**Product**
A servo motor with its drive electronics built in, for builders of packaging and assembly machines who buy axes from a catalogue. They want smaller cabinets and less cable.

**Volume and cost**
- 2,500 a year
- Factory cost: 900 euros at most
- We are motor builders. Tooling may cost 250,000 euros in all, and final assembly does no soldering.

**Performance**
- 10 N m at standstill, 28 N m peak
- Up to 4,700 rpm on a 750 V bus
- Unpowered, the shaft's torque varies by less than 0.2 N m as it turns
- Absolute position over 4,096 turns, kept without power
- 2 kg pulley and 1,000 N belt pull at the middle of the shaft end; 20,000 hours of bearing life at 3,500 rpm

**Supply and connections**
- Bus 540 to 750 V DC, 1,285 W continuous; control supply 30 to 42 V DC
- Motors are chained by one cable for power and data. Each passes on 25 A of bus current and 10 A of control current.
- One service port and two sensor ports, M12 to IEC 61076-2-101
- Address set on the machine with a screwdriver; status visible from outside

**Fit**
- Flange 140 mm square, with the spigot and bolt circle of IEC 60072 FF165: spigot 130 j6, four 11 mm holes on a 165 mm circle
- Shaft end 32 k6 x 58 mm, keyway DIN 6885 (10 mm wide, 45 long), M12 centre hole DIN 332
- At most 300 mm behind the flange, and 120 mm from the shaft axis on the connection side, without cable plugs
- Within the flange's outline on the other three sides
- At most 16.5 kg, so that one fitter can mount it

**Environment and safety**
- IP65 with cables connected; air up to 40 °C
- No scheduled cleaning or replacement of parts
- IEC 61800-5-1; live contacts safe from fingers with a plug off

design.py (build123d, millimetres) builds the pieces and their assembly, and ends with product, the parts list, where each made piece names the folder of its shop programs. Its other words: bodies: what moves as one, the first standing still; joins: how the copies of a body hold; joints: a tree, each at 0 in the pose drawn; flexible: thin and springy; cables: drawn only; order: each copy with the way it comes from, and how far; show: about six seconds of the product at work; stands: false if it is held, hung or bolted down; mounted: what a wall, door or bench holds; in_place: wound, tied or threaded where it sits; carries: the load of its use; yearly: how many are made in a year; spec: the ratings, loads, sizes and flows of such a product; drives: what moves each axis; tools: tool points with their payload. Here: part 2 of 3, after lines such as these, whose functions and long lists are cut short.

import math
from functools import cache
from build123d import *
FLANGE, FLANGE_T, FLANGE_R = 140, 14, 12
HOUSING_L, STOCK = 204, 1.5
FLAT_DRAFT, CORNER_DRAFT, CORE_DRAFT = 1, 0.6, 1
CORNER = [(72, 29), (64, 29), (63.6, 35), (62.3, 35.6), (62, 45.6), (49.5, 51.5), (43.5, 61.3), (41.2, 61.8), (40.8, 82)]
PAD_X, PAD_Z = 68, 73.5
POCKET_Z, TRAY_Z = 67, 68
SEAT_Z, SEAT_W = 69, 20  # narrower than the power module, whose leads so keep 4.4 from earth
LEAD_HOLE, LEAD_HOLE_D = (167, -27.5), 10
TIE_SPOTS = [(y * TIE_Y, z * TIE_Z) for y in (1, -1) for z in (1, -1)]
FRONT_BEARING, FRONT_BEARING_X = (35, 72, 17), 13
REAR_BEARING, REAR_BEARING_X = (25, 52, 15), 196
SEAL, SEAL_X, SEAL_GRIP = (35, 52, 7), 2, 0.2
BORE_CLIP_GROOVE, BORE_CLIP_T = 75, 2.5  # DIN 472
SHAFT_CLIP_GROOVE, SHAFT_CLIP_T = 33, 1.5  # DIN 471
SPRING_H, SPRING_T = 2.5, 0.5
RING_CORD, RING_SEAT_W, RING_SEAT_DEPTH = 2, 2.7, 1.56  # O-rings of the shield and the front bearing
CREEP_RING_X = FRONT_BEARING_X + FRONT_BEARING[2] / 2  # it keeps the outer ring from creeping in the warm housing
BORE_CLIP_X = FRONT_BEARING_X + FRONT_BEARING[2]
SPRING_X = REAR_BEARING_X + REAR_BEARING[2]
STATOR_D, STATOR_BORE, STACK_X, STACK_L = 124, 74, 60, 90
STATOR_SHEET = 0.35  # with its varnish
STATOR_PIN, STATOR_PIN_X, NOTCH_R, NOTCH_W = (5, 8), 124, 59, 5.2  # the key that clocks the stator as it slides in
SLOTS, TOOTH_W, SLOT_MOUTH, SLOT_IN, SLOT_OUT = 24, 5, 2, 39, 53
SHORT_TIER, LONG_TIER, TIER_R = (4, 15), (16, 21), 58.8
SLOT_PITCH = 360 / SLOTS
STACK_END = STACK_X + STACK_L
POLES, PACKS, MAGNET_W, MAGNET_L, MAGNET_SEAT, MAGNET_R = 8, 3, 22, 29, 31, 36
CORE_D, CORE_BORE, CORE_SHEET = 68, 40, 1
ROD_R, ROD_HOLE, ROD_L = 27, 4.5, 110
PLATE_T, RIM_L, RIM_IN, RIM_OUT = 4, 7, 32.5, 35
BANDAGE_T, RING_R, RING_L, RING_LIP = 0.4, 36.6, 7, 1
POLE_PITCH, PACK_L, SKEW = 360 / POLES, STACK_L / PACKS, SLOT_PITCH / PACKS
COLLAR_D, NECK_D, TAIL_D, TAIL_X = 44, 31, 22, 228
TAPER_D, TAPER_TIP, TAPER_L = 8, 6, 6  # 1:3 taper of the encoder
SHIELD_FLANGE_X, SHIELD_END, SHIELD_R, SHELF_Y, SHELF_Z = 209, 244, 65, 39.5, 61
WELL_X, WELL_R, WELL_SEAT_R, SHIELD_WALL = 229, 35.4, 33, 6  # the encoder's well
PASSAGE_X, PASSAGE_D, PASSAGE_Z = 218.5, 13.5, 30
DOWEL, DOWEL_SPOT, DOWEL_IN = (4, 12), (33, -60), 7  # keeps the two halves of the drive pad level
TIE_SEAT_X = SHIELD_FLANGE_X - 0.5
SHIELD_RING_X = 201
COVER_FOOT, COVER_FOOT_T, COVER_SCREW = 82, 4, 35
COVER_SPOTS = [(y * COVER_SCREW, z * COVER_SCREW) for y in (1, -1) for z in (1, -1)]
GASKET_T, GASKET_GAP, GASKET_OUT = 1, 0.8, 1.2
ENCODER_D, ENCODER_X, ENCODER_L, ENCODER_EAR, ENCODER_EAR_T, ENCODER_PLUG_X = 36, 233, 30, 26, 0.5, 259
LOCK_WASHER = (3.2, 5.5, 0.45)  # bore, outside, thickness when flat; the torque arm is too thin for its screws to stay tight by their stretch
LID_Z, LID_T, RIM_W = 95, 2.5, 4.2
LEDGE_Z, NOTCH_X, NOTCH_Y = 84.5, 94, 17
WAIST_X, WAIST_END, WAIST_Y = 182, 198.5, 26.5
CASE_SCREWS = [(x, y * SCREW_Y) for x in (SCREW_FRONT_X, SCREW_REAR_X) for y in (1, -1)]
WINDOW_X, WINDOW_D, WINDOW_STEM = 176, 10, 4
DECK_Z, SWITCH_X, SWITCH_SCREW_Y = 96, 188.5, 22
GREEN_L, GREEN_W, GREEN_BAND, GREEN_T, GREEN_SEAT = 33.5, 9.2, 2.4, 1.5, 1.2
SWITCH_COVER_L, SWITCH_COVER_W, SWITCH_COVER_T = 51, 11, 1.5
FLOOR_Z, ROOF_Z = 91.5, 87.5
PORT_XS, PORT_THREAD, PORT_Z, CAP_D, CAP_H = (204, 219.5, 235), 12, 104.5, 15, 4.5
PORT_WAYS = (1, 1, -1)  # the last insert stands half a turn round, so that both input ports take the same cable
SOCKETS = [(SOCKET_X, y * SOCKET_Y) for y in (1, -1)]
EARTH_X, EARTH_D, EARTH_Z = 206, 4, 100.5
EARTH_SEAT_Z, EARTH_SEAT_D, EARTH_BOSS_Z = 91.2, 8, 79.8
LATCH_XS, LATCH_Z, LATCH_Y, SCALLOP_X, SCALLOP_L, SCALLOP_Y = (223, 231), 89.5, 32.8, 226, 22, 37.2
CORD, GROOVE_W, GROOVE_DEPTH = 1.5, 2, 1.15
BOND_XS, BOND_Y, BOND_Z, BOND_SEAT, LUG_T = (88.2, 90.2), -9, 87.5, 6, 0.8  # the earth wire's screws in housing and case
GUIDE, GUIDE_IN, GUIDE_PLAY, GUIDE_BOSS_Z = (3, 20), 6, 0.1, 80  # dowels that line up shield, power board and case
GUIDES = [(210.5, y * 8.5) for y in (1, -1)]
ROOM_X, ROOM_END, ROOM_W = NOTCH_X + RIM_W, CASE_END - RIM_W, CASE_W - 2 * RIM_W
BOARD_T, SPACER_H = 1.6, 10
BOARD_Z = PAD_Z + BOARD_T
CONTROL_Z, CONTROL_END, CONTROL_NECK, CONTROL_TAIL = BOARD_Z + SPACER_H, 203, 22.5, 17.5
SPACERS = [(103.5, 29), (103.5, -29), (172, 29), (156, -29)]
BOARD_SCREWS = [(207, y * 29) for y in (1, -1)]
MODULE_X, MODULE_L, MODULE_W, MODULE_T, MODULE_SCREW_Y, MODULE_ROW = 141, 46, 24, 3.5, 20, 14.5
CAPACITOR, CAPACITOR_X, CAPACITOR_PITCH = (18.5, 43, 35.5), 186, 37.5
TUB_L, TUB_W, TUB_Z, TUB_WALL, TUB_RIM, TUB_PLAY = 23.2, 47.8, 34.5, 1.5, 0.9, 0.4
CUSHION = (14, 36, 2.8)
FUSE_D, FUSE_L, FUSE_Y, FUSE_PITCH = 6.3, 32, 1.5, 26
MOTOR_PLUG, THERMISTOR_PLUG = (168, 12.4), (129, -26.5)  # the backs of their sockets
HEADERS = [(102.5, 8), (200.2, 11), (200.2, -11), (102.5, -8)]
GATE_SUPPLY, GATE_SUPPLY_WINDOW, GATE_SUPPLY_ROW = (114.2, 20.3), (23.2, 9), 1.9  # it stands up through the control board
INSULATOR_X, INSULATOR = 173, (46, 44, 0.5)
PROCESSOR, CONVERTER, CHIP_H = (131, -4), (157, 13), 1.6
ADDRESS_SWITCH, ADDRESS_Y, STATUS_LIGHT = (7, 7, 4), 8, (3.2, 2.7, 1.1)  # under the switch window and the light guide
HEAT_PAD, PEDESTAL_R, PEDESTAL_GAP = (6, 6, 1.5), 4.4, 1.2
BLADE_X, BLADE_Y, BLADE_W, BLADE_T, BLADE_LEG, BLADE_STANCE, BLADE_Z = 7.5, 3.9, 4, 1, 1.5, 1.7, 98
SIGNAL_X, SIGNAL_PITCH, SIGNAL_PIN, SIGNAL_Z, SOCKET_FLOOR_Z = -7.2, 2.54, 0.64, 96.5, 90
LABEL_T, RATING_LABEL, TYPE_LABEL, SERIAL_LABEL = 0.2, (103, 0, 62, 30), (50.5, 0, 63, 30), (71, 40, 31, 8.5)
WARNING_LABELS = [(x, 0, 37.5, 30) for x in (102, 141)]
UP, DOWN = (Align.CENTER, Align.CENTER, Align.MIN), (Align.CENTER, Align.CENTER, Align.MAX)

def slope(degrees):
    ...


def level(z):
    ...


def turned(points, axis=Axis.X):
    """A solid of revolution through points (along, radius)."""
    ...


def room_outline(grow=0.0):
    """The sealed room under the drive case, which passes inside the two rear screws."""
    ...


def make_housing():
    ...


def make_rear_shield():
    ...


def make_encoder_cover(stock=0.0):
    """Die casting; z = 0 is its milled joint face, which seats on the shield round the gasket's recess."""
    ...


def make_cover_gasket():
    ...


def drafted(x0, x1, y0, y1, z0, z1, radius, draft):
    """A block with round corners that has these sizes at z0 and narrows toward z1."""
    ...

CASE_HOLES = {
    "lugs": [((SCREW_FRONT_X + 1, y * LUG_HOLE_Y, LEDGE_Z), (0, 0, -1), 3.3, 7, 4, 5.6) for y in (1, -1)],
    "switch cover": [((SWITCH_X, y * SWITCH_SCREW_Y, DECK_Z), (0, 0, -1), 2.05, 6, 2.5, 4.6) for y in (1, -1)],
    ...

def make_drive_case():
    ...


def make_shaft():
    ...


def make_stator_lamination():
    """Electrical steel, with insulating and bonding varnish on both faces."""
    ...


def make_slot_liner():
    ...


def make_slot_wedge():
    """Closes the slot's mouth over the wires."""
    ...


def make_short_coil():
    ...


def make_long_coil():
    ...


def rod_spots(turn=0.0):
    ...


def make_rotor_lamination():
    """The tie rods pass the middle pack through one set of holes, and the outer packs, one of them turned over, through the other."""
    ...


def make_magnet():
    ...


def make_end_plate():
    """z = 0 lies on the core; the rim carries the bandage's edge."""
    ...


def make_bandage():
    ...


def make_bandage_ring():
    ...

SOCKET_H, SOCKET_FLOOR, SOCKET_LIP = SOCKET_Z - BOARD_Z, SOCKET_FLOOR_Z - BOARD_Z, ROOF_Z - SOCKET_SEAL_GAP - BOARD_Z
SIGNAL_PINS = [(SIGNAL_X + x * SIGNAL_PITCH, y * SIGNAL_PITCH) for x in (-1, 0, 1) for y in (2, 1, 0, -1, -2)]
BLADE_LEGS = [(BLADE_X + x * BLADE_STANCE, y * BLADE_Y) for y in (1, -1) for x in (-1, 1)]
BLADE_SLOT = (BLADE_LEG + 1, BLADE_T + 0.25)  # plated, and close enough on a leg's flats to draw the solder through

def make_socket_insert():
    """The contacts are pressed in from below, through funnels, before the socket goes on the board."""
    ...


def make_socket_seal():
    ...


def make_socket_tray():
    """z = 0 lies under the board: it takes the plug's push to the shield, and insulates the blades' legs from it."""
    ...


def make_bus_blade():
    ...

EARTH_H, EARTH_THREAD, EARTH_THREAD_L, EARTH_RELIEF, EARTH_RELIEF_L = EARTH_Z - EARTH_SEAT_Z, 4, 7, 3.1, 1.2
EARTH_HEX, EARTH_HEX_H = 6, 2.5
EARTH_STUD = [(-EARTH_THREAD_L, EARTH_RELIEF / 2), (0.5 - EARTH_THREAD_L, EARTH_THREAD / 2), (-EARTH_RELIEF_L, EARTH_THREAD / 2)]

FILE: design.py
EARTH_TIP = [(EARTH_HEX_H, EARTH_D / 2), (EARTH_H - 0.5, EARTH_D / 2), (EARTH_H, EARTH_D / 2 - 0.5)]


def make_earth_pin():
    """The earth contact; its hexagon collar is screwed down on a bright seat in the case, and carries current and side load."""
    with BuildPart() as pin:
        add(turned([(-EARTH_THREAD_L, 0), *EARTH_STUD, (-EARTH_RELIEF_L, EARTH_RELIEF / 2), (0, EARTH_RELIEF / 2), *EARTH_TIP, (EARTH_H, 0)], Axis.Z))
        with BuildSketch():
            RegularPolygon(EARTH_HEX / 2, 6, major_radius=False)
        extrude(amount=EARTH_HEX_H)
    return pin.part


def make_capacitor_tub():
    """Shuts the link capacitor and the drive's room off from the winding; z = 0 is its open end."""
    x, y, depth = TUB_L / 2, TUB_W / 2, POCKET_Z - TUB_Z
    with BuildPart() as tub:
        add(drafted(-x, x, -y, y, TUB_WALL, depth + TUB_WALL, TUB_WALL + 1, 0.55))
        fillet(tub.edges().group_by(Axis.Z)[-1], TUB_WALL + 0.5)
        add(drafted(-x - 2 * TUB_RIM, x + 2 * TUB_RIM, -y - TUB_RIM, y + TUB_RIM, 0, TUB_WALL, 3.5, 1))
        with BuildPart(mode=Mode.PRIVATE) as hollow:
            add(drafted(TUB_WALL - x, x - TUB_WALL, TUB_WALL - y, y - TUB_WALL, 0, depth, 1, 0.55))
            fillet(hollow.edges().group_by(Axis.Z)[-1], 0.5)
        add(hollow.part, mode=Mode.SUBTRACT)
    return tub.part


GREEN_H, SWITCH_LID_T = 3.6, 2.8
GREEN_LEDGE, LID_GRIP, LID_DRAFT, FRAME_GRIP, FRAME_R, FRAME_HOLE = 0.6, 0.4, 1, 0.2, 3, 2.9


def switch_slot(inset):
    with BuildSketch() as slot:
        SlotOverall(GREEN_L - 2 * inset, GREEN_W - 2 * inset, rotation=90)
    return slot.sketch


def make_switch_seal():
    """The frame presses its foot into the deck; its collar is tight in the frame and on the lid, so the three come off as one cover."""
    with BuildPart() as seal:
        extrude(switch_slot(0), amount=GREEN_T)
        extrude(switch_slot(GREEN_LEDGE), amount=GREEN_H)
        extrude(switch_slot(GREEN_BAND), amount=GREEN_H, mode=Mode.SUBTRACT)
    return seal.part


def make_switch_frame():
    with BuildPart() as frame:
        with BuildSketch():
            RectangleRounded(SWITCH_COVER_W, SWITCH_COVER_L, FRAME_R)
            add(switch_slot(GREEN_LEDGE + FRAME_GRIP), mode=Mode.SUBTRACT)
        extrude(amount=SWITCH_COVER_T)
        with Locations((0, SWITCH_SCREW_Y), (0, -SWITCH_SCREW_Y)):
            Hole(FRAME_HOLE / 2)
    return frame.part


def make_switch_lid():
    """Comes off with the frame's two screws, to reach the address switches; z = 0 is its outer face, and it widens toward the inner one."""
    with BuildPart() as lid:
        extrude(switch_slot(GREEN_BAND - LID_GRIP), amount=SWITCH_LID_T, taper=-LID_DRAFT)
    return lid.part


WINDOW_T, WINDOW_L = 1.5, 6


def make_light_guide():
    with BuildPart() as guide:
        with BuildSketch():
            Circle(WINDOW_D / 2)
        extrude(amount=WINDOW_T, taper=3)
        with BuildSketch():
            Circle(WINDOW_STEM / 2)
        extrude(amount=-WINDOW_L, taper=1)
    return guide.part


def make_film(length, width, thickness=LABEL_T):
    with BuildPart() as film:
        with BuildSketch():
            RectangleRounded(length, width, 2)
        extrude(amount=thickness)
    return film.part


def make_insulator():
    """Lies under the control board, over the fuse and the motor plug."""
    return make_film(*INSULATOR)


def make_rating_label():
    return make_film(*RATING_LABEL[2:])


def make_type_label():
    return make_film(*TYPE_LABEL[2:])


def make_warning_label():
    return make_film(*WARNING_LABELS[0][2:])


def make_serial_label():
    return make_film(*SERIAL_LABEL[2:])


# Pins of the parts on the power board
POWER_PINS = [(MODULE_X + MODULE_ROW, 5.2 * (3 - k)) for k in range(7)]
GATE_PINS = [(MODULE_X - MODULE_ROW, 20 - 6.4 * (k // 2) - 2 * (k % 2)) for k in range(6)] + [(MODULE_X - MODULE_ROW, 0.8 - 2 * k) for k in range(11)]
MOTOR_PITCH, MOTOR_PIN_BACK, ACCESS_D, BOARD_HOLE, ANCHOR, ANCHOR_Y = 7.62, 2, 7, 3.2, (2.4, 2), 3.9
MOTOR_PINS = [(MOTOR_PLUG[0] + k * MOTOR_PITCH, MOTOR_PLUG[1] - MOTOR_PIN_BACK) for k in (-1, 0, 1)]
CAPACITOR_PINS = [(CAPACITOR_X, y * CAPACITOR_PITCH / 2) for y in (1, -1)]
GATE_SUPPLY_PINS = [(GATE_SUPPLY[0] + k * 2.54, GATE_SUPPLY[1] + GATE_SUPPLY_ROW) for k in (-3, -2, 2, 3)]


def power_board_outline():
    """The motor's leads rise through a notch in its edge."""
    with BuildSketch() as outline:
        add(room_outline(-1))
        with Locations((LEAD_HOLE[0], LEAD_HOLE[1] - 5)):
            SlotCenterToCenter(10, LEAD_HOLE_D, rotation=90, mode=Mode.SUBTRACT)
        fillet([v for v in outline.vertices() if abs(v.X - LEAD_HOLE[0]) < LEAD_HOLE_D and v.Y < LEAD_HOLE[1] - 1], 1)
    return outline.sketch


def control_board_outline():
    """It narrows between the case's screws and again between the earth pins, and forks round the first port."""
    front, half, neck, tail, fork = ROOM_X + 1.4, ROOM_W / 2 - 1.4, WAIST_X - 4.5, CONTROL_END - 7, CONTROL_END - 4.5
    side = [(front, half), (neck, half), (neck, CONTROL_NECK), (tail, CONTROL_NECK), (tail, CONTROL_TAIL), (CONTROL_END, CONTROL_TAIL), (CONTROL_END, 5.5), (fork, 5.5)]
    with BuildSketch() as outline:
        Polygon(*[(x, -y) for x, y in side], *reversed(side), align=None)
        fillet(outline.vertices(), 1.5)
        with Locations(GATE_SUPPLY):
            RectangleRounded(*GATE_SUPPLY_WINDOW, 1, mode=Mode.SUBTRACT)
    return outline.sketch


def make_power_board():
    holes = {BOARD_HOLE: SPACERS + BOARD_SCREWS, GUIDE[0] + GUIDE_PLAY: GUIDES, ACCESS_D: [(MODULE_X, y * MODULE_SCREW_Y) for y in (1, -1)], 0.9: GATE_PINS,
             1.4: POWER_PINS + MOTOR_PINS + CAPACITOR_PINS, 1: [(x + u, y + v) for x, y in SOCKETS for u, v in SIGNAL_PINS] + GATE_SUPPLY_PINS}
    with BuildPart() as board:
        with BuildSketch():
            add(power_board_outline())
            for d, spots in holes.items():
                with Locations(*spots):
                    Circle(d / 2, mode=Mode.SUBTRACT)
            with Locations(*[(x + u, y + v) for x, y in SOCKETS for u, v in BLADE_LEGS]):
                SlotOverall(*BLADE_SLOT, mode=Mode.SUBTRACT)
        extrude(amount=BOARD_T)
    return board.part


def make_control_board():
    with BuildPart() as board:
        with BuildSketch():
            add(control_board_outline())
            with Locations(*SPACERS):
                Circle(BOARD_HOLE / 2, mode=Mode.SUBTRACT)
        extrude(amount=BOARD_T)
    return board.part


# Bought parts
def make_ring(bore, outside, width, edge=0.0):
    with BuildPart() as ring:
        Cylinder(outside / 2, width, align=UP)
        Hole(bore / 2)
        if edge:
            chamfer(ring.edges().filter_by(GeomType.CIRCLE), edge)
    return ring.part


def ball_track(bore, outside, width, play=0.0):
    return Pos(0, 0, width / 2) * Torus((bore + outside) / 4, 0.145 * (outside - bore) + play, mode=Mode.PRIVATE)


def make_inner_ring(bore, outside, width):
    with BuildPart() as ring:
        add(make_ring(bore, bore + 0.32 * (outside - bore), width, 0.3))
        add(ball_track(bore, outside, width, 0.05), mode=Mode.SUBTRACT)
    return ring.part


def make_outer_ring(bore, outside, width):
    """With the balls, cage and seals, which lie back from its faces."""
    small, land = (bore + 0.32 * (outside - bore)) / 2 + 0.05, outside / 2 - 0.14 * (outside - bore)
    with BuildPart() as ring:
        add(turned([(0.6, small), (0.6, land), (0, land), (0, outside / 2 - 0.3), (0.3, outside / 2), (width - 0.3, outside / 2), (width, outside / 2 - 0.3), (width, land), (width - 0.6, land),
                    (width - 0.6, small)], Axis.Z))
        add(ball_track(bore, outside, width))
    return ring.part


def make_lip_seal():
    """The sprung lip looks into the motor, the dust lip out of it."""
    r, outside, width = SEAL[0] / 2, (SEAL[1] + SEAL_GRIP) / 2, SEAL[2]
    with BuildPart() as seal:
        add(turned([(0, r + 4.5), (0, outside), (width - 0.6, outside), (width, outside - 0.4), (width, outside - 1.8), (2.2, outside - 1.8), (2.2, r + 3), (width - 1, r + 3), (width - 1, r + 1),
                    (width - 2, r), (2.5, r + 1.2), (0.3, r + 0.1), (0, r + 0.5), (0.8, r + 2), (0.8, r + 4)], Axis.Z))
    return seal.part


def make_circlip(seat, free, thickness):
    """seat: the groove's diameter; free: that of its other edge."""
    way = 1 if free > seat else -1
    with BuildPart() as clip:
        with BuildSketch():
            Circle(max(seat, free) / 2)
            Circle(min(seat, free) / 2, mode=Mode.SUBTRACT)
            lug = seat / 2 + way * 3.2
            with Locations((lug, 4.2), (lug, -4.2)):
                Circle(2.6)
                Circle(1.2, mode=Mode.SUBTRACT)
            with Locations((seat / 2, 0)):
                Rectangle(20, 3, mode=Mode.SUBTRACT)
        extrude(amount=thickness)
    return clip.part


def make_wave_spring():
    """4 high when free, drawn as fitted."""
    outside, half = REAR_BEARING[1] - 1, SPRING_H - SPRING_T
    wave = [(13 * k, half * (k % 2)) for k in range(-2, 3)]
    with BuildPart() as spring:
        with BuildSketch(Plane.XZ):
            with BuildLine():
                lower = Spline(*wave, tangents=((1, 0), (1, 0)))
                upper = Spline(*[(x, z + SPRING_T) for x, z in wave], tangents=((1, 0), (1, 0)))
                Line(lower @ 0, upper @ 0)
                Line(lower @ 1, upper @ 1)
            make_face()
        extrude(amount=outside, both=True)
        add(turned([(-1, outside / 2 - 4), (-1, outside / 2), (4, outside / 2), (4, outside / 2 - 4)], Axis.Z), mode=Mode.INTERSECT)
    return spring.part


def make_o_ring(bore, cord):
    with BuildPart() as ring:
        Torus((bore + cord) / 2, cord / 2)
    return ring.part


def make_case_seal():
    """An O-ring, laid in the groove of the case's rim."""
    path = room_outline(RIM_W / 2).face().outer_wire()
    with BuildPart() as seal:
        with BuildSketch(Plane(path @ 0, z_dir=path % 0)):
            Circle(CORD / 2)
        sweep(path=path)
    return seal.part


def make_cap_screw(d, length):
    head, key = {4: (7, 3), 5: (8.5, 4)}[d]
    with BuildPart() as screw:
        add(turned([(-length, 0), (-length, 0.38 * d), (0.12 * d - length, d / 2), (0, d / 2), (0, head / 2), (0.9 * d, head / 2), (d, 0.45 * head), (d, 0)], Axis.Z))
        with BuildSketch(level(d)):
            RegularPolygon(key / 2, 6, major_radius=False)
        extrude(amount=-0.55 * d, mode=Mode.SUBTRACT)
    return screw.part


def make_pan_screw(d, length):
    head, height = {2.5: (5, 2.1), 3: (5.6, 2.4)}[d]
    with BuildPart() as screw:
        add(turned([(-length, 0), (-length, 0.38 * d), (0.12 * d - length, d / 2), (0, d / 2), (0, head / 2), (height, head / 2), (height, 0)], Axis.Z))
        fillet(screw.edges().sort_by(Axis.Z)[-1], 0.55 * height)
        with BuildSketch(level(height)):
            Rectangle(d, 0.22 * d)
            Rectangle(0.22 * d, d)
        extrude(amount=-0.6 * height, mode=Mode.SUBTRACT)
    return screw.part


def make_lock_nut():
    with BuildPart() as nut:
        with BuildSketch():
            RegularPolygon(3.5, 6, major_radius=False)
        extrude(amount=3.2)
        with Locations((0, 0, 3.2)):
            Cone(3.3, 2.8, 1.8, align=UP)
        Hole(2)
    return nut.part


def make_rod(d, length, align):
    with BuildPart() as rod:
        Cylinder(d / 2, length, align=align)
        chamfer(rod.edges().filter_by(GeomType.CIRCLE), 0.1 * d)
    return rod.part


SPACER_STUD, SPACER_THREAD = 6, 6


def make_spacer():
    with BuildPart() as spacer:
        with BuildSketch():
            RegularPolygon(2.75, 6, major_radius=False)
        extrude(amount=SPACER_H)
        Cylinder(1.5, SPACER_STUD, align=DOWN)
        with Locations((0, 0, SPACER_H)):
            Hole(1.5, SPACER_THREAD)
    return spacer.part


ENCODER_SHAFT_D, ENCODER_SEAT_X = 12, 252


def make_encoder_case():
    """With its spring torque arm, and the socket in its side; z = 0 lies on the shield."""
    start = ENCODER_X - WELL_X
    with BuildPart() as case:
        with BuildSketch():
            SlotCenterToCenter(2 * ENCODER_EAR, 9)
            with Locations((ENCODER_EAR, 0), (-ENCODER_EAR, 0)):
                Circle(1.6, mode=Mode.SUBTRACT)
        extrude(amount=ENCODER_EAR_T)
        Box(ENCODER_D - 5, 9, start + 1, align=UP)
        Box(ENCODER_D - 5 - 2 * ENCODER_EAR_T, 10, start, align=UP, mode=Mode.SUBTRACT)
        add(turned([(start, ENCODER_SHAFT_D / 2 + 0.05), (start, ENCODER_D / 2), (start + ENCODER_L - 1, ENCODER_D / 2), (start + ENCODER_L, ENCODER_D / 2 - 1), (start + ENCODER_L, ENCODER_SHAFT_D / 2 + 0.05)], Axis.Z))
        Hole(ENCODER_SHAFT_D / 2 + 0.05)
        with BuildSketch(Plane((0, ENCODER_D / 2, ENCODER_PLUG_X - WELL_X), x_dir=(0, 0, 1), z_dir=(0, -1, 0))):
            add(plug_nose(*ENCODER_PAIR[:2]))
        extrude(amount=0.7 * ENCODER_PAIR[2], mode=Mode.SUBTRACT)
    return case.part


def make_encoder_shaft():
    """z = 0 lies at the shaft's tail."""
    seat = ENCODER_SEAT_X - TAIL_X
    with BuildPart() as shaft:
        add(turned([(-TAPER_L, 2.15), (-TAPER_L, TAPER_TIP / 2), (0, TAPER_D / 2), (2, TAPER_D / 2), (2, ENCODER_SHAFT_D / 2), (seat + 5, ENCODER_SHAFT_D / 2), (seat + 5, 3.8), (seat, 3.8), (seat, 2.15)], Axis.Z))
    return shaft.part


def make_block(length, width, height):
    with BuildPart() as block:
        Box(length, width, height, align=UP)
    return block.part


def make_address_switch():
    """A screwdriver turns its slotted dial, which lies flush."""
    with BuildPart() as switch:
        Box(*ADDRESS_SWITCH, align=UP)
        with Locations((0, 0, ADDRESS_SWITCH[2])):
            Box(0.6, 2.4, 0.8, align=DOWN, mode=Mode.SUBTRACT)
    return switch.part


def make_power_module():
    """z = 0 is its cooled face."""
    reach = BOARD_Z + 1 - SEAT_Z
    with BuildPart() as module:
        with BuildSketch():
            RectangleRounded(MODULE_W, MODULE_L, 1)
            with Locations((0, MODULE_SCREW_Y), (0, -MODULE_SCREW_Y)):
                Circle(1.6, mode=Mode.SUBTRACT)
        extrude(amount=MODULE_T)
        for pins, way, wide in ((POWER_PINS, 1, 1.2), (GATE_PINS, -1, 0.6)):
            with Locations(*[(way * (MODULE_ROW - 1.3), y, 2.4) for _, y in pins]):
                Box(3.1, wide, 0.5, align=UP)
            with Locations(*[(way * MODULE_ROW, y, 2.4) for _, y in pins]):
                Box(0.5, wide, reach - 2.4, align=UP)
    return module.part


def make_capacitor():
    """Hangs under the board from z = 0."""
    with BuildPart() as capacitor:
        Box(*CAPACITOR, align=DOWN)
        fillet(capacitor.edges().filter_by(Axis.Z), 1)
        with GridLocations(0, CAPACITOR_PITCH, 1, 2):
            Cylinder(0.6, BOARD_T + 1, align=UP)
    return capacitor.part


def make_fuse():
    """A ceramic tube with its caps in two clips, which stand on z = 0."""
    height = FUSE_D / 2 + 0.8
    with BuildPart() as fuse:
        with Locations((0, 0, height)):
            Cylinder(FUSE_D / 2 - 0.2, FUSE_L, rotation=(90, 0, 0))
            with GridLocations(0, FUSE_PITCH, 1, 2):
                Cylinder(FUSE_D / 2, FUSE_L - FUSE_PITCH, rotation=(90, 0, 0))
        with GridLocations(0, FUSE_PITCH, 1, 2):
            Box(FUSE_D + 0.2, 5, height + 1.5, align=UP)
    return fuse.part


GROMMET_L, GROMMET_BORE = 12, 7


def make_grommet():
    """z = 0 is the underside of its head."""
    r, bore = LEAD_HOLE_D / 2 + 0.15, GROMMET_BORE / 2
    with BuildPart() as grommet:
        add(turned([(1.5, bore + 0.5), (1.5, r + 0.8), (0, r + 0.8), (0, r), (0.6 - GROMMET_L, r), (-GROMMET_L, r - 0.6), (-GROMMET_L, bore + 0.5), (0.5 - GROMMET_L, bore), (1, bore)], Axis.Z))
    return grommet.part


# Plug and socket pairs: the socket's length, width and height, and how far the plug stands out of it
MOTOR_PAIR, ENCODER_PAIR, THERMISTOR_PAIR = (8.6, 23, 12, 9), (4.25, 13.25, 4.05, 3.25), (4.25, 5.75, 4.05, 3.25)


def plug_nose(length, width):
    """Keyed by one cut corner."""
    x, y = length / 2 - 0.7, width / 2 - 1
    with BuildSketch() as nose:
        Polygon((-x, -y), (x, -y), (x, y - 1), (x - 1, y), (-x, y), align=None)
    return nose.sketch


def make_board_socket(length, width, height, _, pins=()):
    """z = 0 is its back; one that lies on its side has its pins toward -x."""
    with BuildPart() as socket:
        Box(length, width, height, align=DOWN)
        with BuildSketch(level(-height)):
            add(plug_nose(length, width))
        extrude(amount=0.7 * height, mode=Mode.SUBTRACT)
        if pins:
            with Locations(*[(-length / 2, y, -MOTOR_PIN_BACK) for y in pins]):
                Cylinder(0.55, BOARD_T + 1.5, rotation=(0, -90, 0), align=UP)
    return socket.part


def make_plug(length, width, height, out):
    with BuildPart() as plug:
        with BuildSketch(level(-height)):
            add(plug_nose(length, width))
        extrude(amount=0.7 * height)
        with Locations((0, 0, -height)):
            Box(length, width - 2, out, align=DOWN)
    return plug.part


def make_signal_header():
    """Its pins are pointed at both ends."""
    with BuildPart() as header:
        with Locations(*[(x, y, -3) for x, y in SIGNAL_PINS]):
            Box(SIGNAL_PIN, SIGNAL_PIN, SIGNAL_Z - BOARD_Z + 3, align=UP)
        ends = header.edges().group_by(Axis.Z)
        chamfer(ends[0] + ends[-1], 0.2)
        with Locations((SIGNAL_X, 0)):
            Box(3 * SIGNAL_PITCH, 5 * SIGNAL_PITCH, 2.5, align=UP)
    return header.part


LUG_L, PORT_CORD = 6.5, 1
PORT_INSERT_D, PORT_BORE, PORT_H, PORT_GRIP = 8, 9, PORT_Z - FLOOR_Z, FLOOR_Z - ROOF_Z


def make_port_insert():
    height = PORT_Z - 0.5 - BOARD_Z
    with BuildPart() as insert:
        Cylinder(PORT_INSERT_D / 2, height, align=UP)
        chamfer(insert.edges().sort_by(Axis.Z)[-1], 0.5)
        with Locations((0, 0, height)):
            with PolarLocations(2.5, 4, start_angle=45):
                Hole(0.6, 8)
        with Locations((0, ANCHOR_Y), (0, -ANCHOR_Y)):
            Box(*ANCHOR, 0.5, align=UP)
    return insert.part


def make_earth_lug():
    """Ring terminal; its barrel points along +y."""
    with BuildPart() as lug:
        Cylinder(2.8, LUG_T, align=UP)
        with Locations((0, LUG_L / 2, 0)):
            Box(3, LUG_L, LUG_T, align=UP)
        with Locations((0, LUG_L - 1.5, 0)):
            Box(3, 3, 3, align=UP)
        Hole(1.6)
    return lug.part


def make_port_shell():
    """M12 x 1 socket to IEC 61076-2-101, screwed in by the hexagon in its bore; z = 0 lies on the case."""
    bore, floor = PORT_BORE / 2, PORT_H - 6.5
    with BuildPart() as shell:
        add(turned([(0.7 - PORT_GRIP, bore), (-PORT_GRIP, bore + 0.7), (-PORT_GRIP, PORT_THREAD / 2), (0.8 * PORT_CORD, PORT_THREAD / 2), (0.8 * PORT_CORD, 7.2), (0, 7.2), (0, CAP_D / 2), (3, CAP_D / 2),
                    (3.6, 6.8), (PORT_H, 6.8), (PORT_H, 6), (floor, 6), (floor, bore)], Axis.Z))
        with BuildSketch(level(floor)):
            RegularPolygon(bore + 0.05, 6, major_radius=False)
        extrude(amount=-4, mode=Mode.SUBTRACT)
    return shell.part


def make_port_cap():
    with BuildPart() as cap:
        Cylinder(CAP_D / 2, CAP_H, align=UP)
        fillet(cap.edges().sort_by(Axis.Z)[-1], 1)
        with PolarLocations(CAP_D / 2 + 0.25, 16):
            Cylinder(0.6, CAP_H, align=UP, mode=Mode.SUBTRACT)
        Cylinder(6, 5, align=DOWN)
        Cylinder(PORT_INSERT_D / 2 + 0.3, 5, align=DOWN, mode=Mode.SUBTRACT)
    return cap.part


LAID = Location((0, 0, FLANGE / 2), (90, 0, 0))
REAR, FRONT, OUT, IN = [1, 0, 0], [-1, 0, 0], [0, -1, 0], [0, 1, 0]


def axial(x, turn=0.0, y=0.0, z=0.0, way=1):
    """A place along the shaft for a piece that is drawn about z; its own x looks toward the drive."""
    return LAID * Plane((x, y, z), x_dir=(0, 0, 1), z_dir=(way, 0, 0)).location * Rot(0, 0, turn)


def upright(x, y, z):
    return LAID * Pos(x, y, z)


def lying(x, y, pair, way):
    """A socket on its side on the power board, with its back at x, y and its mouth along way."""
    return LAID * Plane((x, y, BOARD_Z + pair[0] / 2), x_dir=(0, 0, 1), z_dir=-Vector(way)).location


def in_core(k):
    """The place of the rotor's k-th sheet."""
    x = STACK_X + k * CORE_SHEET
    return (axial(x, -POLE_PITCH - SKEW), axial(x), axial(x + CORE_SHEET, -SKEW, way=-1))[k // PACK_SHEETS]


def on_flat(label, side):
    """A label's place on the upper (1) or lower (-1) flat of the housing."""
    x, z = label[:2]
    return LAID * Plane((x, side * (FLANGE / 2 - x * slope(FLAT_DRAFT)), z), x_dir=(1, -side * slope(FLAT_DRAFT), 0), z_dir=(slope(FLAT_DRAFT), side, 0)).location


def on_step(label):
    """A label's place on the step beside the lower flat."""
    (x, z), ((y0, z0), (y1, z1)) = label[:2], CORNER[3:5]
    normal = Vector(0, z0 - z1, y0 - y1).normalized()
    along = Vector(1, 0, 0) - normal * slope(CORNER_DRAFT)
    return LAID * Plane(Vector(FLANGE_T, -y0 + (y0 - y1) * (z - z0) / (z1 - z0), z) + along * (x - FLANGE_T), x_dir=along, z_dir=normal + Vector(slope(CORNER_DRAFT), 0, 0)).location


def spot(x, y, z):
    return [x, -z, y + FLANGE / 2]


def lead(d, colour, *points):
    """A cable through (place, direction) pairs of the upright motor."""
    return {"d": d, "finish": colour + " rubber", "through": [["frame", spot(*at), [way[0], -way[2], way[1]]] for at, way in points]}


def polar(x, r, angle):
    """About the shaft, from the drive's side toward +Y."""
    return (x, r * math.sin(math.radians(angle)), r * math.cos(math.radians(angle)))


def around(x, r, angle):
    """A point of a lead that runs round the winding toward the drive."""
    return polar(x, r, angle), polar(0, 1, angle + 90)


def riser(u, v):
    """Up through the grommet, each lead in its own quarter of the bore."""
    x, y = LEAD_HOLE[0] + u * LEAD_SPREAD, LEAD_HOLE[1] + v * LEAD_SPREAD
    return [((x, y - 3, POCKET_Z - 20 + 2 * v), (0, 0.7, 0.7)), ((x, y, POCKET_Z - 11 + v), (0, 0, 1)), ((x, y, PAD_Z - 3), (0, 0, 1))]


def phase_lead(k, colour):
    """From a long coil round the outside of the winding, where it is laced down, and straight to its pole of the motor plug."""
    x, start, (u, v) = STACK_END + LONG_TIER[0] + 0.6 + 2.6 * k, 180 + 60 * k, ((-1, 1), (1, 1), (1, -1))[k]
    laced = [around(x, LEAD_R, angle) for angle in range(start + 15, 310, 30)]
    return lead(2.4, colour, around(min(x, WINDING_END - 1), SLOT_OUT + 1.5, start - 15), *laced, *riser(u, v), ((MOTOR_PINS[k][0], MOTOR_PLUG[1] - sum(MOTOR_PAIR[2:]), BOARD_Z + MOTOR_PAIR[0] / 2), (0, 1, 0)))


def earth_loop():
    """A turn and a half in the nose of the case, so that the case lifts clear with the wire still on."""
    (y, z, r), (low, high) = EARTH_LOOP, BOND_XS
    xs = (low, low, low, (low + high) / 2, high, high, high)
    return [((x, y + polar(0, r, 180 - 90 * k)[1], z + polar(0, r, 180 - 90 * k)[2]), polar(0, 1, 90 - 90 * k)) for k, x in enumerate(xs)]


def jumper(start, end):
    """A sleeved link, laced to the outside of the winding between two coil ends; each is the coil's angle and a step along it."""
    ends = [(WINDING_END - 1, SLOT_OUT + 1) if coil % 60 == 0 else (STACK_END + SHORT_TIER[1] + 0.7, SLOT_OUT + 2.5) for coil, _ in (start, end)]
    first, last = sum(start), sum(end)
    return lead(1.5, "white", around(*ends[0], first), around(WINDING_END - 3, SLOT_OUT + 1.8, (first + last) / 2), around(*ends[1], last))


def copies(name, count, first=1):
    return [f"{name}-{k}" for k in range(first, first + count)]


def put(names, way, travel):
    return {"put": [names] if isinstance(names, str) else names, "from": way, "travel": travel}


def thread(d, pitch, start, end, male=False):
    return {"male": male, "d": d, "pitch": pitch, "from": [0, 0, start], "to": [0, 0, end]}


STATOR_SHEETS, PACK_SHEETS, COILS, RODS = round(STACK_L / STATOR_SHEET), round(PACK_L / CORE_SHEET), SLOTS // 4, POLES // 2
ROD_SPOTS = [(p.position.X, p.position.Y) for p in rod_spots().locations]
WINDING_END, THERMISTOR_R, THERMISTOR_ANGLE = STACK_END + LONG_TIER[1], 47, 300
LEAD_R, LEAD_SPREAD, EARTH_LOOP, ENCODER_LOOP_R = 58, 1.4, (5.5, 81.5, 6.8), 31

if __name__ == "__main__":
    stator_lamination, rotor_lamination, liner, magnet = make_stator_lamination(), make_rotor_lamination(), make_slot_liner(), make_magnet()
    short_coil, long_coil, wedge, end_plate, bandage_ring = make_short_coil(), make_long_coil(), make_slot_wedge(), make_end_plate(), make_bandage_ring()
    insert, socket_seal, blade, earth_pin, tray = make_socket_insert(), make_socket_seal(), make_bus_blade(), make_earth_pin(), make_socket_tray()
    rod, nut, spacer, washer, latch_pin = make_rod(4, ROD_L, DOWN), make_lock_nut(), make_spacer(), make_ring(5.3, 10, 1), make_rod(2, 6, UP)
    shield_screw, cover_screw, case_screw = make_cap_screw(5, 12), make_cap_screw(4, 12), make_cap_screw(5, 20)
    small_screw, module_screw, switch_screw = make_pan_screw(3, 6), make_pan_screw(3, 8), make_pan_screw(2.5, 5)
    signal_header, stacker, guide, heat_pad, encoder_plug = make_signal_header(), make_block(3.4, 10.6, SPACER_H), make_rod(*GUIDE, UP), make_block(*HEAT_PAD), make_plug(*ENCODER_PAIR)
    port_insert, port_shell, port_cap, port_ring = make_port_insert(), make_port_shell(), make_port_cap(), make_o_ring(PORT_THREAD, PORT_CORD)
    lug, earth_screw, lock_washer, warning_label = make_earth_lug(), make_pan_screw(3, 5), make_ring(*LOCK_WASHER), make_warning_label()
    address_switch = make_address_switch()
    bonds = [upright(BOND_XS[0], BOND_Y, PAD_Z), upright(BOND_XS[1], BOND_Y, BOND_Z) * Rot(0, 180, 0)]
    assembly = Compound(children=[
        LAID * make_housing(),  # Housing-1
        LAID * make_rear_shield(),  # Rear shield-1
        axial(SHIELD_END) * make_encoder_cover(),  # Encoder cover-1
        axial(SHIELD_END - (GASKET_T - GASKET_GAP) / 2) * make_cover_gasket(),  # Cover gasket-1
        LAID * make_drive_case(),  # Drive case-1
        upright(0, 0, PAD_Z + GROOVE_DEPTH / 2) * make_case_seal(),  # Case seal-1
        LAID * Rot(90, 0, 0) * make_shaft(),  # Shaft-1
        axial(FRONT_BEARING_X) * make_inner_ring(*FRONT_BEARING),  # Front bearing inner ring-1
        axial(FRONT_BEARING_X) * make_outer_ring(*FRONT_BEARING),  # Front bearing outer ring-1
        axial(REAR_BEARING_X) * make_inner_ring(*REAR_BEARING),  # Rear bearing inner ring-1
        axial(REAR_BEARING_X) * make_outer_ring(*REAR_BEARING),  # Rear bearing outer ring-1
        axial(CREEP_RING_X) * make_o_ring(FRONT_BEARING[1], RING_CORD),  # Bearing O-ring-1
        axial(BORE_CLIP_X) * make_circlip(BORE_CLIP_GROOVE, 65, BORE_CLIP_T),  # Bore circlip-1
        axial(FRONT_BEARING_X - SHAFT_CLIP_T) * make_circlip(SHAFT_CLIP_GROOVE, 40, SHAFT_CLIP_T),  # Shaft circlip-1
        axial(SEAL_X) * make_lip_seal(),  # Shaft seal-1
        axial(SPRING_X) * make_wave_spring(),  # Wave spring-1
        axial(SHIELD_RING_X) * make_o_ring(121.5, RING_CORD),  # Shield O-ring-1
        *[axial(STACK_X + k * STATOR_SHEET) * stator_lamination for k in range(STATOR_SHEETS)],  # Stator lamination
        *[axial(STACK_X, (k + 0.5) * SLOT_PITCH) * liner for k in range(SLOTS)],  # Slot liner
        *[axial(STACK_X, (4 * k + 2) * SLOT_PITCH) * short_coil for k in range(COILS)],  # Short coil
        *[axial(STACK_X, 4 * k * SLOT_PITCH) * long_coil for k in range(COILS)],  # Long coil
        *[axial(STACK_X + STACK_L / 2, (k + 0.5) * SLOT_PITCH) * Pos(SLOT_IN, 0, 0) * Rot(0, 90, 0) * wedge for k in range(SLOTS)],  # Slot wedge
        upright(STATOR_PIN_X, 0, NOTCH_R + 0.5) * make_rod(*STATOR_PIN, UP),  # Stator pin-1
        axial(HOUSING_L - DOWEL_IN, 0, *DOWEL_SPOT) * make_rod(*DOWEL, UP),  # Shield dowel-1
        axial(WINDING_END, -THERMISTOR_ANGLE) * Pos(THERMISTOR_R, 0) * make_block(4, 7, 2),  # Thermistor-1

        upright(*LEAD_HOLE, POCKET_Z) * make_grommet(),  # Lead grommet-1
        *[in_core(k) * rotor_lamination for k in range(PACKS * PACK_SHEETS)],  # Rotor lamination
        *[axial(STACK_X + (pack + 0.5) * PACK_L - MAGNET_L / 2, k * POLE_PITCH + (pack - 1) * SKEW) * magnet for pack in range(PACKS) for k in range(POLES)],  # Magnet
        axial(STACK_X, POLE_PITCH, way=-1) * end_plate,  # End plate-1
        axial(STACK_END) * end_plate,  # End plate-2
        *[axial(STACK_X + (STACK_L + ROD_L) / 2) * Pos(x, y) * rod for x, y in ROD_SPOTS],  # Tie rod
        *[axial(end, way=way) * Pos(x, way * y) * nut for end, way in ((STACK_X - PLATE_T, -1), (STACK_END + PLATE_T, 1)) for x, y in ROD_SPOTS],  # Tie rod nut
        axial(STACK_X) * make_bandage(),  # Bandage-1
        axial(STACK_X - PLATE_T - RIM_L - RING_LIP) * bandage_ring,  # Bandage ring-1
        axial(STACK_END + PLATE_T + RIM_L + RING_LIP, way=-1) * bandage_ring,  # Bandage ring-2
        axial(WELL_X, 90) * make_encoder_case(),  # Encoder case-1
        axial(TAIL_X) * make_encoder_shaft(),  # Encoder shaft-1
        axial(ENCODER_SEAT_X) * make_cap_screw(4, 40),  # Encoder centre screw-1
        *[axial(WELL_X + ENCODER_EAR_T, 0, y * ENCODER_EAR) * lock_washer for y in (1, -1)],  # Torque arm lock washer
        *[axial(WELL_X + ENCODER_EAR_T + LOCK_WASHER[2], 0, y * ENCODER_EAR) * small_screw for y in (1, -1)],  # Torque arm screw
        *[axial(TIE_SEAT_X, 0, y, z) * shield_screw for y, z in TIE_SPOTS],  # Shield screw
        *[axial(SHIELD_END + COVER_FOOT_T, 0, y, z) * cover_screw for y, z in COVER_SPOTS],  # Cover screw
        *[upright(x, y, PAD_Z) * Rot(180, 0, 0) * tray for x, y in SOCKETS],  # Socket tray
        *[upright(x, y, PAD_Z - GUIDE_IN) * guide for x, y in GUIDES],  # Case dowel
        upright(CAPACITOR_X, 0, POCKET_Z + TUB_WALL) * Rot(180, 0, 0) * make_capacitor_tub(),  # Capacitor tub-1
        upright(CAPACITOR_X, 0, TUB_Z + TUB_WALL) * make_block(*CUSHION),  # Capacitor cushion-1
        upright(0, 0, PAD_Z) * make_power_board(),  # Power board-1
        upright(MODULE_X, 0, SEAT_Z) * make_power_module(),  # Power module-1
        *[upright(MODULE_X, y * MODULE_SCREW_Y, SEAT_Z + MODULE_T) * module_screw for y in (1, -1)],  # Module screw
        upright(CAPACITOR_X, 0, PAD_Z) * make_capacitor(),  # Bus capacitor-1
        upright(CAPACITOR_X, FUSE_Y, BOARD_Z) * make_fuse(),  # Bus fuse-1
        lying(*MOTOR_PLUG, MOTOR_PAIR, (0, -1, 0)) * make_board_socket(*MOTOR_PAIR, (-MOTOR_PITCH, 0, MOTOR_PITCH)),  # Motor socket-1
        lying(*MOTOR_PLUG, MOTOR_PAIR, (0, -1, 0)) * make_plug(*MOTOR_PAIR),  # Motor plug-1
        lying(*THERMISTOR_PLUG, THERMISTOR_PAIR, (1, 0, 0)) * make_board_socket(*THERMISTOR_PAIR),  # Thermistor socket-1
        lying(*THERMISTOR_PLUG, THERMISTOR_PAIR, (1, 0, 0)) * make_plug(*THERMISTOR_PAIR),  # Thermistor plug-1
        upright(PASSAGE_X, 0, PAD_Z) * make_board_socket(*ENCODER_PAIR),  # Encoder socket-1
        upright(PASSAGE_X, 0, PAD_Z) * encoder_plug,  # Encoder plug-1
        upright(ENCODER_PLUG_X, 0, ENCODER_PAIR[2] - ENCODER_D / 2) * encoder_plug,  # Encoder plug-2
        *[upright(x, y, BOARD_Z) * insert for x, y in SOCKETS],  # Socket insert
        *[upright(x, y, BOARD_Z + SOCKET_LIP) * socket_seal for x, y in SOCKETS],  # Socket seal
        *[upright(x + BLADE_X, y + side * BLADE_Y + BLADE_T / 2, BOARD_Z) * Rot(90, 0, 0) * blade for x, y in SOCKETS for side in (1, -1)],  # Bus blade
        *[upright(x, y, BOARD_Z) * signal_header for x, y in SOCKETS],  # Signal header
        *[upright(x, 0, BOARD_Z) * Rot(0, 0, 90 - 90 * way) * port_insert for x, way in zip(PORT_XS, PORT_WAYS)],  # Port insert
        *[upright(x, y, BOARD_Z) * stacker for x, y in HEADERS],  # Board connector
        *[upright(x, y, BOARD_Z) * spacer for x, y in SPACERS],  # Spacer
        *[upright(x, y, BOARD_Z) * small_screw for x, y in BOARD_SCREWS],  # Power board screw
        upright(0, 0, CONTROL_Z) * make_control_board(),  # Control board-1
        *[upright(x, y, CONTROL_Z + BOARD_T) * small_screw for x, y in SPACERS],  # Control board screw
        upright(INSULATOR_X, 0, CONTROL_Z - INSULATOR[2]) * make_insulator(),  # Insulator-1
        upright(*PROCESSOR, CONTROL_Z + BOARD_T) * make_block(10, 10, CHIP_H),  # Processor-1
        upright(*CONVERTER, CONTROL_Z + BOARD_T) * make_block(3.9, 4.9, CHIP_H),  # Converter-1
        *[upright(SWITCH_X, y * ADDRESS_Y, CONTROL_Z + BOARD_T) * address_switch for y in (1, -1)],  # Address switch
        upright(WINDOW_X, 0, CONTROL_Z + BOARD_T) * make_block(*STATUS_LIGHT),  # Status light-1
        *[upright(x, y, CONTROL_Z + BOARD_T + CHIP_H) * heat_pad for x, y in (PROCESSOR, CONVERTER)],  # Heat pad
        *[upright(x, y, LEDGE_Z) * washer for x, y in CASE_SCREWS],  # Case washer
        *[upright(x, y, LEDGE_Z + 1) * case_screw for x, y in CASE_SCREWS],  # Case screw
        *[upright(EARTH_X, y, EARTH_SEAT_Z) * earth_pin for _, y in SOCKETS],  # Earth pin
        *[upright(x, y * LATCH_Y, LATCH_Z) * Rot(-90 * y, 0, 0) * latch_pin for y in (1, -1) for x in LATCH_XS],  # Latch pin
        *[place * lug for place in bonds],  # Earth lug
        *[place * Pos(0, 0, LUG_T) * earth_screw for place in bonds],  # Earth screw
        *[upright(x, 0, FLOOR_Z + 0.4 * PORT_CORD) * port_ring for x in PORT_XS],  # Port O-ring
        *[upright(x, 0, FLOOR_Z) * port_shell for x in PORT_XS],  # Port shell
        *[upright(x, 0, PORT_Z) * port_cap for x in PORT_XS],  # Port cap
        upright(SWITCH_X, 0, DECK_Z - GREEN_SEAT) * make_switch_seal(),  # Switch seal-1
        upright(SWITCH_X, 0, DECK_Z) * make_switch_frame(),  # Switch frame-1
        upright(SWITCH_X, 0, DECK_Z - GREEN_SEAT + SWITCH_LID_T) * Rot(180, 0, 0) * make_switch_lid(),  # Switch lid-1
        *[upright(SWITCH_X, y * SWITCH_SCREW_Y, DECK_Z + SWITCH_COVER_T) * switch_screw for y in (1, -1)],  # Switch frame screw
        upright(WINDOW_X, 0, LID_Z) * make_light_guide(),  # Light guide-1
        on_flat(RATING_LABEL, 1) * make_rating_label(),  # Rating label-1
        on_flat(TYPE_LABEL, -1) * make_type_label(),  # Type label-1
        *[on_flat(label, -1) * warning_label for label in WARNING_LABELS],  # Warning label
        on_step(SERIAL_LABEL) * make_serial_label(),  # Serial label-1
    ])

PAINT = "#474e2e paint"
STATOR, CORE, MAGNETS = copies("Stator lamination", STATOR_SHEETS), copies("Rotor lamination", PACKS * PACK_SHEETS), copies("Magnet", POLES * PACKS)
LINERS, WEDGES, SHORT_COILS, LONG_COILS = copies("Slot liner", SLOTS), copies("Slot wedge", SLOTS), copies("Short coil", COILS), copies("Long coil", COILS)
COIL_IN_SLOT = [name for k in range(COILS) for name in (SHORT_COILS[k], LONG_COILS[k], LONG_COILS[(k + 1) % COILS], SHORT_COILS[k])]
LOWER_LABELS = ["Type label-1", *copies("Warning label", 2), "Serial label-1"]
UNDER_BOARD = ["Power module-1", "Bus capacitor-1", "Encoder socket-1"]
ON_BOARD = ["Bus fuse-1", "Motor socket-1", "Thermistor socket-1", *copies("Port insert", 3), *copies("Board connector", len(HEADERS))]
CHIPS = ["Processor-1", "Converter-1"]
ON_CONTROL = [*CHIPS, *copies("Address switch", 2), "Status light-1"]
# Wire and banding tape are bought on reels and wound in place; phase paper and lacing are left out
WIRE = {"bought": "enamelled copper wire 3 x 0.71, class H, coil of 32 turns", "material": "copper", "finish": "copper"}
ENCODER = "optical multiturn absolute encoder, 36 mm, 128 periods, 4096 turns, taper shaft, 7 to 12 V 60 mA"
BLACK, NATURAL = {"material": "PA6", "finish": "black plastic"}, {"material": "PA6", "finish": "white plastic"}
THERMISTOR_LEAD_Z = BOARD_Z + THERMISTOR_PAIR[0] / 2

product = {
    "name": "Servo motor with integrated drive",
    "yearly": 2500,
    "pieces": {
        # Flange face, spigot, seats, joint faces and threads are masked and stay bright
        "Housing": {"folder": "housing", "material": "aluminium A356", "finish": PAINT},
        "Rear shield": {"folder": "rear_shield", "material": "aluminium A356", "finish": PAINT},
        "Encoder cover": {"folder": "encoder_cover", "material": "aluminium A380", "finish": PAINT},
        "Drive case": {"folder": "drive_case", "material": "aluminium A380", "finish": PAINT,
                       "threads": [{"male": False, "d": EARTH_THREAD, "pitch": 0.7, "from": list(at), "to": [*at[:2], at[2] - depth]} for at, *_, depth in CASE_HOLES["earth"]]},
        "Cover gasket": {"folder": "cover_gasket", "material": "rubber NBR", "finish": "black rubber"},
        "Shaft": {"folder": "shaft", "material": "steel C45", "finish": "steel"},
        # The stator's strip is bought with its varnish on, the rotor's is plain steel; the stator's flux alternates, the rotor's is steady
        "Stator lamination": {"folder": "stator_lamination", "material": "electrical steel M270-35A", "finish": "steel"},
        "Rotor lamination": {"folder": "rotor_lamination", "material": "steel DC01", "finish": "steel"},
        "Slot liner": {"folder": "slot_liner", "material": "PET", "finish": "white plastic"},
        "Slot wedge": {"folder": "slot_wedge", "material": "PET", "finish": "white plastic"},
        "End plate": {"folder": "end_plate", "material": "aluminium 6061-T6", "finish": "aluminium"},
        "Bandage ring": {"folder": "bandage_ring", "material": "stainless steel 304", "finish": "stainless steel"},
        "Socket insert": {"folder": "socket_insert", "material": "PA6-GF30 V0", "finish": "#4c5038 plastic"},
        "Socket tray": {"folder": "socket_tray", "material": "PA6-GF30 V0", "finish": "black plastic"},
        "Capacitor tub": {"folder": "capacitor_tub", "material": "PPS-GF40", "finish": "black plastic"},
        "Insulator": {"folder": "insulator", "material": "PET", "finish": "white plastic"},
        "Socket seal": {"folder": "socket_seal", "material": "silicone", "finish": "black rubber"},
        "Bus blade": {"folder": "bus_blade", "material": "brass C260", "finish": "silver"},
        "Earth pin": {"folder": "earth_pin", "material": "brass C360", "finish": "brass", "threads": [thread(EARTH_THREAD, 0.7, -EARTH_RELIEF_L, -EARTH_THREAD_L, True)]},
        "Switch seal": {"folder": "switch_seal", "material": "silicone", "finish": "#3fe08a plastic"},
        "Switch frame": {"folder": "switch_frame", "material": "stainless steel 304", "finish": PAINT},
        "Switch lid": {"folder": "switch_lid", "material": "PC", "finish": "#3a3f28 plastic"},
        "Light guide": {"folder": "light_guide", "material": "PC", "finish": "clear"},
        "Rating label": {"folder": "rating_label", "material": "PET", "finish": "white plastic"},
        "Type label": {"folder": "type_label", "material": "PET", "finish": "white plastic"},
        # Printed with the hot-surface sign, ISO 7010 W017
        "Warning label": {"folder": "warning_label", "material": "PET", "finish": "white plastic"},
        "Serial label": {"folder": "serial_label", "material": "PET", "finish": "white plastic"},
        "Power board": {"folder": "power_board", "material": "FR4", "finish": "green plastic"},
        "Control board": {"folder": "control_board", "material": "FR4", "finish": "green plastic"},
        # Both bearings have C3 clearance, as their press fits and the warm rotor take up a normal one
        "Front bearing inner ring": {"bought": "deep-groove ball bearing 6207-2RS C3, 35 x 72 x 17", "material": "steel", "finish": "steel", "grams": 90},
        "Front bearing outer ring": {"bought": "deep-groove ball bearing 6207-2RS C3, 35 x 72 x 17", "material": "steel", "finish": "steel", "grams": 200},
        "Rear bearing inner ring": {"bought": "deep-groove ball bearing 6205-2RS C3, 25 x 52 x 15", "material": "steel", "finish": "steel", "grams": 40},
        "Rear bearing outer ring": {"bought": "deep-groove ball bearing 6205-2RS C3, 25 x 52 x 15", "material": "steel", "finish": "steel", "grams": 90},
        "Bore circlip": {"bought": "circlip DIN 472 72 x 2.5", "material": "spring steel", "finish": "blackened steel", "grams": 19, "flexible": True},
        "Shaft circlip": {"bought": "circlip DIN 471 35 x 1.5", "material": "spring steel", "finish": "blackened steel", "grams": 4, "flexible": True},
        "Shaft seal": {"bought": "radial shaft seal DIN 3760 AS 35 x 52 x 7, FKM", "material": "rubber FKM", "finish": "#6b3a1e plastic", "grams": 14},
        "Wave spring": {"bought": "wave spring washer 51 x 43 x 0.5, free height 4, 180 N", "material": "spring steel", "finish": "blackened steel", "grams": 2.5, "flexible": True},
        "Shield O-ring": {"bought": "ORING 121.5x2"},
        "Bearing O-ring": {"bought": "ORING 72x2"},
        "Lead grommet": {"bought": "sleeve grommet for a 10 hole, bore 7, 12 long, FKM", "material": "rubber FKM", "finish": "black rubber", "grams": 1},
        "Case seal": {"bought": "O-ring 142 x 1.5, NBR", "material": "rubber NBR", "finish": "black rubber", "grams": 1},
        "Short coil": {**WIRE, "grams": 120},
        "Long coil": {**WIRE, "grams": 125},
        "Thermistor": {"bought": "winding temperature sensor KTY84-130, sleeved", "grams": 0.1, **BLACK},
        "Magnet": {"bought": "NdFeB loaf magnet N38SH, 29 x 22 x 5, nickel plated", "material": "NdFeB", "finish": "nickel", "grams": 21},
        "Bandage": {"bought": "glass banding tape with epoxy resin, wound to 0.4", "material": "glass cloth", "finish": "#c9b56a plastic", "grams": 18},
        "Tie rod": {"bought": f"ROD M4x{ROD_L}"},
        "Tie rod nut": {"bought": "ISO10511 M4"},
        "Encoder case": {"bought": ENCODER, "material": "aluminium", "finish": "aluminium", "grams": 55},
        "Encoder shaft": {"bought": ENCODER, "material": "steel", "finish": "steel", "grams": 15},
        # All screws come with a dry threadlocker
        "Encoder centre screw": {"bought": "ISO4762 M4x40"},
        "Torque arm screw": {"bought": "ISO7045 M3x6"},
        # Dished, and ribbed on both faces; drawn as a flat ring
        "Torque arm lock washer": {"bought": "ribbed locking washer for M3, 3.2 x 5.5 x 0.45", "material": "spring steel", "finish": "zinc steel", "grams": 0.05},
        "Shield screw": {"bought": "ISO4762 M5x12"},
        "Cover screw": {"bought": "ISO4762 M4x12"},
        "Case screw": {"bought": "ISO4762 M5x20", "finish": "zinc steel"},
        "Case washer": {"bought": "ISO7089 M5", "finish": "zinc steel"},
        "Module screw": {"bought": "ISO7045 M3x8"},
        "Power board screw": {"bought": "ISO7045 M3x6"},
        "Control board screw": {"bought": "ISO7045 M3x6"},
        "Switch frame screw": {"bought": "ISO7045 M2.5x5"},
        "Latch pin": {"bought": "ISO2338 2x6"},
        "Stator pin": {"bought": "ISO2338 5x8"},
        "Shield dowel": {"bought": "ISO2338 4x12"},
        "Case dowel": {"bought": "ISO2338 3x20"},
        "Spacer": {"bought": "hexagon spacer M3 x 10, male and female", "material": "brass", "finish": "nickel", "grams": 2.1,
                   "threads": [thread(3, 0.5, 0, -SPACER_STUD, True), thread(3, 0.5, SPACER_H, SPACER_H - SPACER_THREAD)]},
        # It lies on a film of thermal paste
        "Power module": {"bought": "six-switch IGBT power module with gate drivers and NTC, 1200 V 20 A, 40 A peak, DIP 46 x 24", "grams": 12, **BLACK},
        "Bus capacitor": {"bought": "DC link film capacitor 10 uF 900 V, 12 A ripple, 125 C, pitch 37.5", "material": "PBT", "finish": "blue plastic", "grams": 34},
        "Capacitor cushion": {"bought": "self-adhesive silicone foam pad 36 x 14 x 2.8", "material": "foam", "finish": "grey rubber", "grams": 0.4},
        "Bus fuse": {"bought": "sand-filled fuse 6.3 x 32, 12.5 A 1000 V DC, breaks 20 kA, with solder-on clips", "material": "ceramic", "finish": "white plastic", "grams": 4},
        "Motor socket": {"bought": "side-entry board header, 3 poles, pitch 7.62, 1000 V 20 A", "material": "PA6", "finish": "green plastic", "grams": 3},
        "Motor plug": {"bought": "keyed plug, 3 poles, pitch 7.62, 1000 V 20 A", "material": "PA6", "finish": "green plastic", "grams": 6},
        "Thermistor socket": {"bought": "side-entry board header JST GH, 2 poles", "grams": 0.1, **NATURAL},
        "Thermistor plug": {"bought": "keyed plug JST GH, 2 poles", "grams": 0.1, **NATURAL},
        "Encoder socket": {"bought": "board header JST GH, 8 poles", "grams": 0.3, **NATURAL},
        "Encoder plug": {"bought": "keyed plug JST GH, 8 poles", "grams": 0.3, **NATURAL},
        "Signal header": {"bought": "long pin header 3 x 5, pitch 2.54, gold-plated 3 A pins in a moulded strip", "grams": 1.8, **BLACK},
        # Each is a plug on one board and a socket on the other, drawn as one block
        "Board connector": {"bought": "board-to-board connector pair 2 x 8, pitch 1.27, 10 high", "grams": 0.7, **BLACK},
        "Processor": {"bought": "microcontroller STM32G474RET3, LQFP-64, 0.3 W", "grams": 0.3, **BLACK},
        "Converter": {"bought": "step-down converter chip TPS54360DDA, SO-8, 0.4 W", "grams": 0.1, **BLACK},
        "Address switch": {"bought": "rotary code switch, 16 positions, 7 x 7 x 4, screwdriver slot, for surface mounting", "grams": 0.4, **BLACK},
        "Status light": {"bought": "red and green LED, 3.2 x 2.7 x 1.1, for surface mounting", "grams": 0.02, **NATURAL},
        "Heat pad": {"bought": "soft thermal gap pad 6 x 6 x 1.5, 3 W/mK", "material": "silicone", "finish": "grey rubber", "grams": 0.15},
        "Port insert": {"bought": "M12 contact insert, 4 poles, for surface mounting, with two solder anchors", "grams": 2, **BLACK},
        "Port shell": {"bought": "M12 socket shell, M12 x 1 mounting thread", "material": "brass", "finish": "#55593f paint", "grams": 8,
                       "threads": [thread(PORT_THREAD, 1, 0, -PORT_GRIP, True), thread(12, 1, PORT_H, PORT_H - 6.5)]},
        "Port O-ring": {"bought": "ORING 12x1"},
        "Earth lug": {"bought": "crimp ring terminal M3, 1.5 mm2, tinned", "material": "copper", "finish": "zinc steel", "grams": 0.4},
        "Earth screw": {"bought": "ISO7045 M3x5"},
        "Port cap": {"bought": "M12 x 1 screw cap, IP67", "material": "PA6", "finish": "#55593f plastic", "grams": 1.5, "threads": [thread(12, 1, 0, -5, True)]},
    },
    "bodies": {"frame": ["Housing-1"],
               "rotor": ["Shaft-1", *CORE, *MAGNETS, *copies("End plate", 2), *copies("Tie rod", RODS), *copies("Tie rod nut", 2 * RODS), "Bandage-1", *copies("Bandage ring", 2),
                         "Front bearing inner ring-1", "Rear bearing inner ring-1", "Shaft circlip-1", "Encoder shaft-1", "Encoder centre screw-1"]},
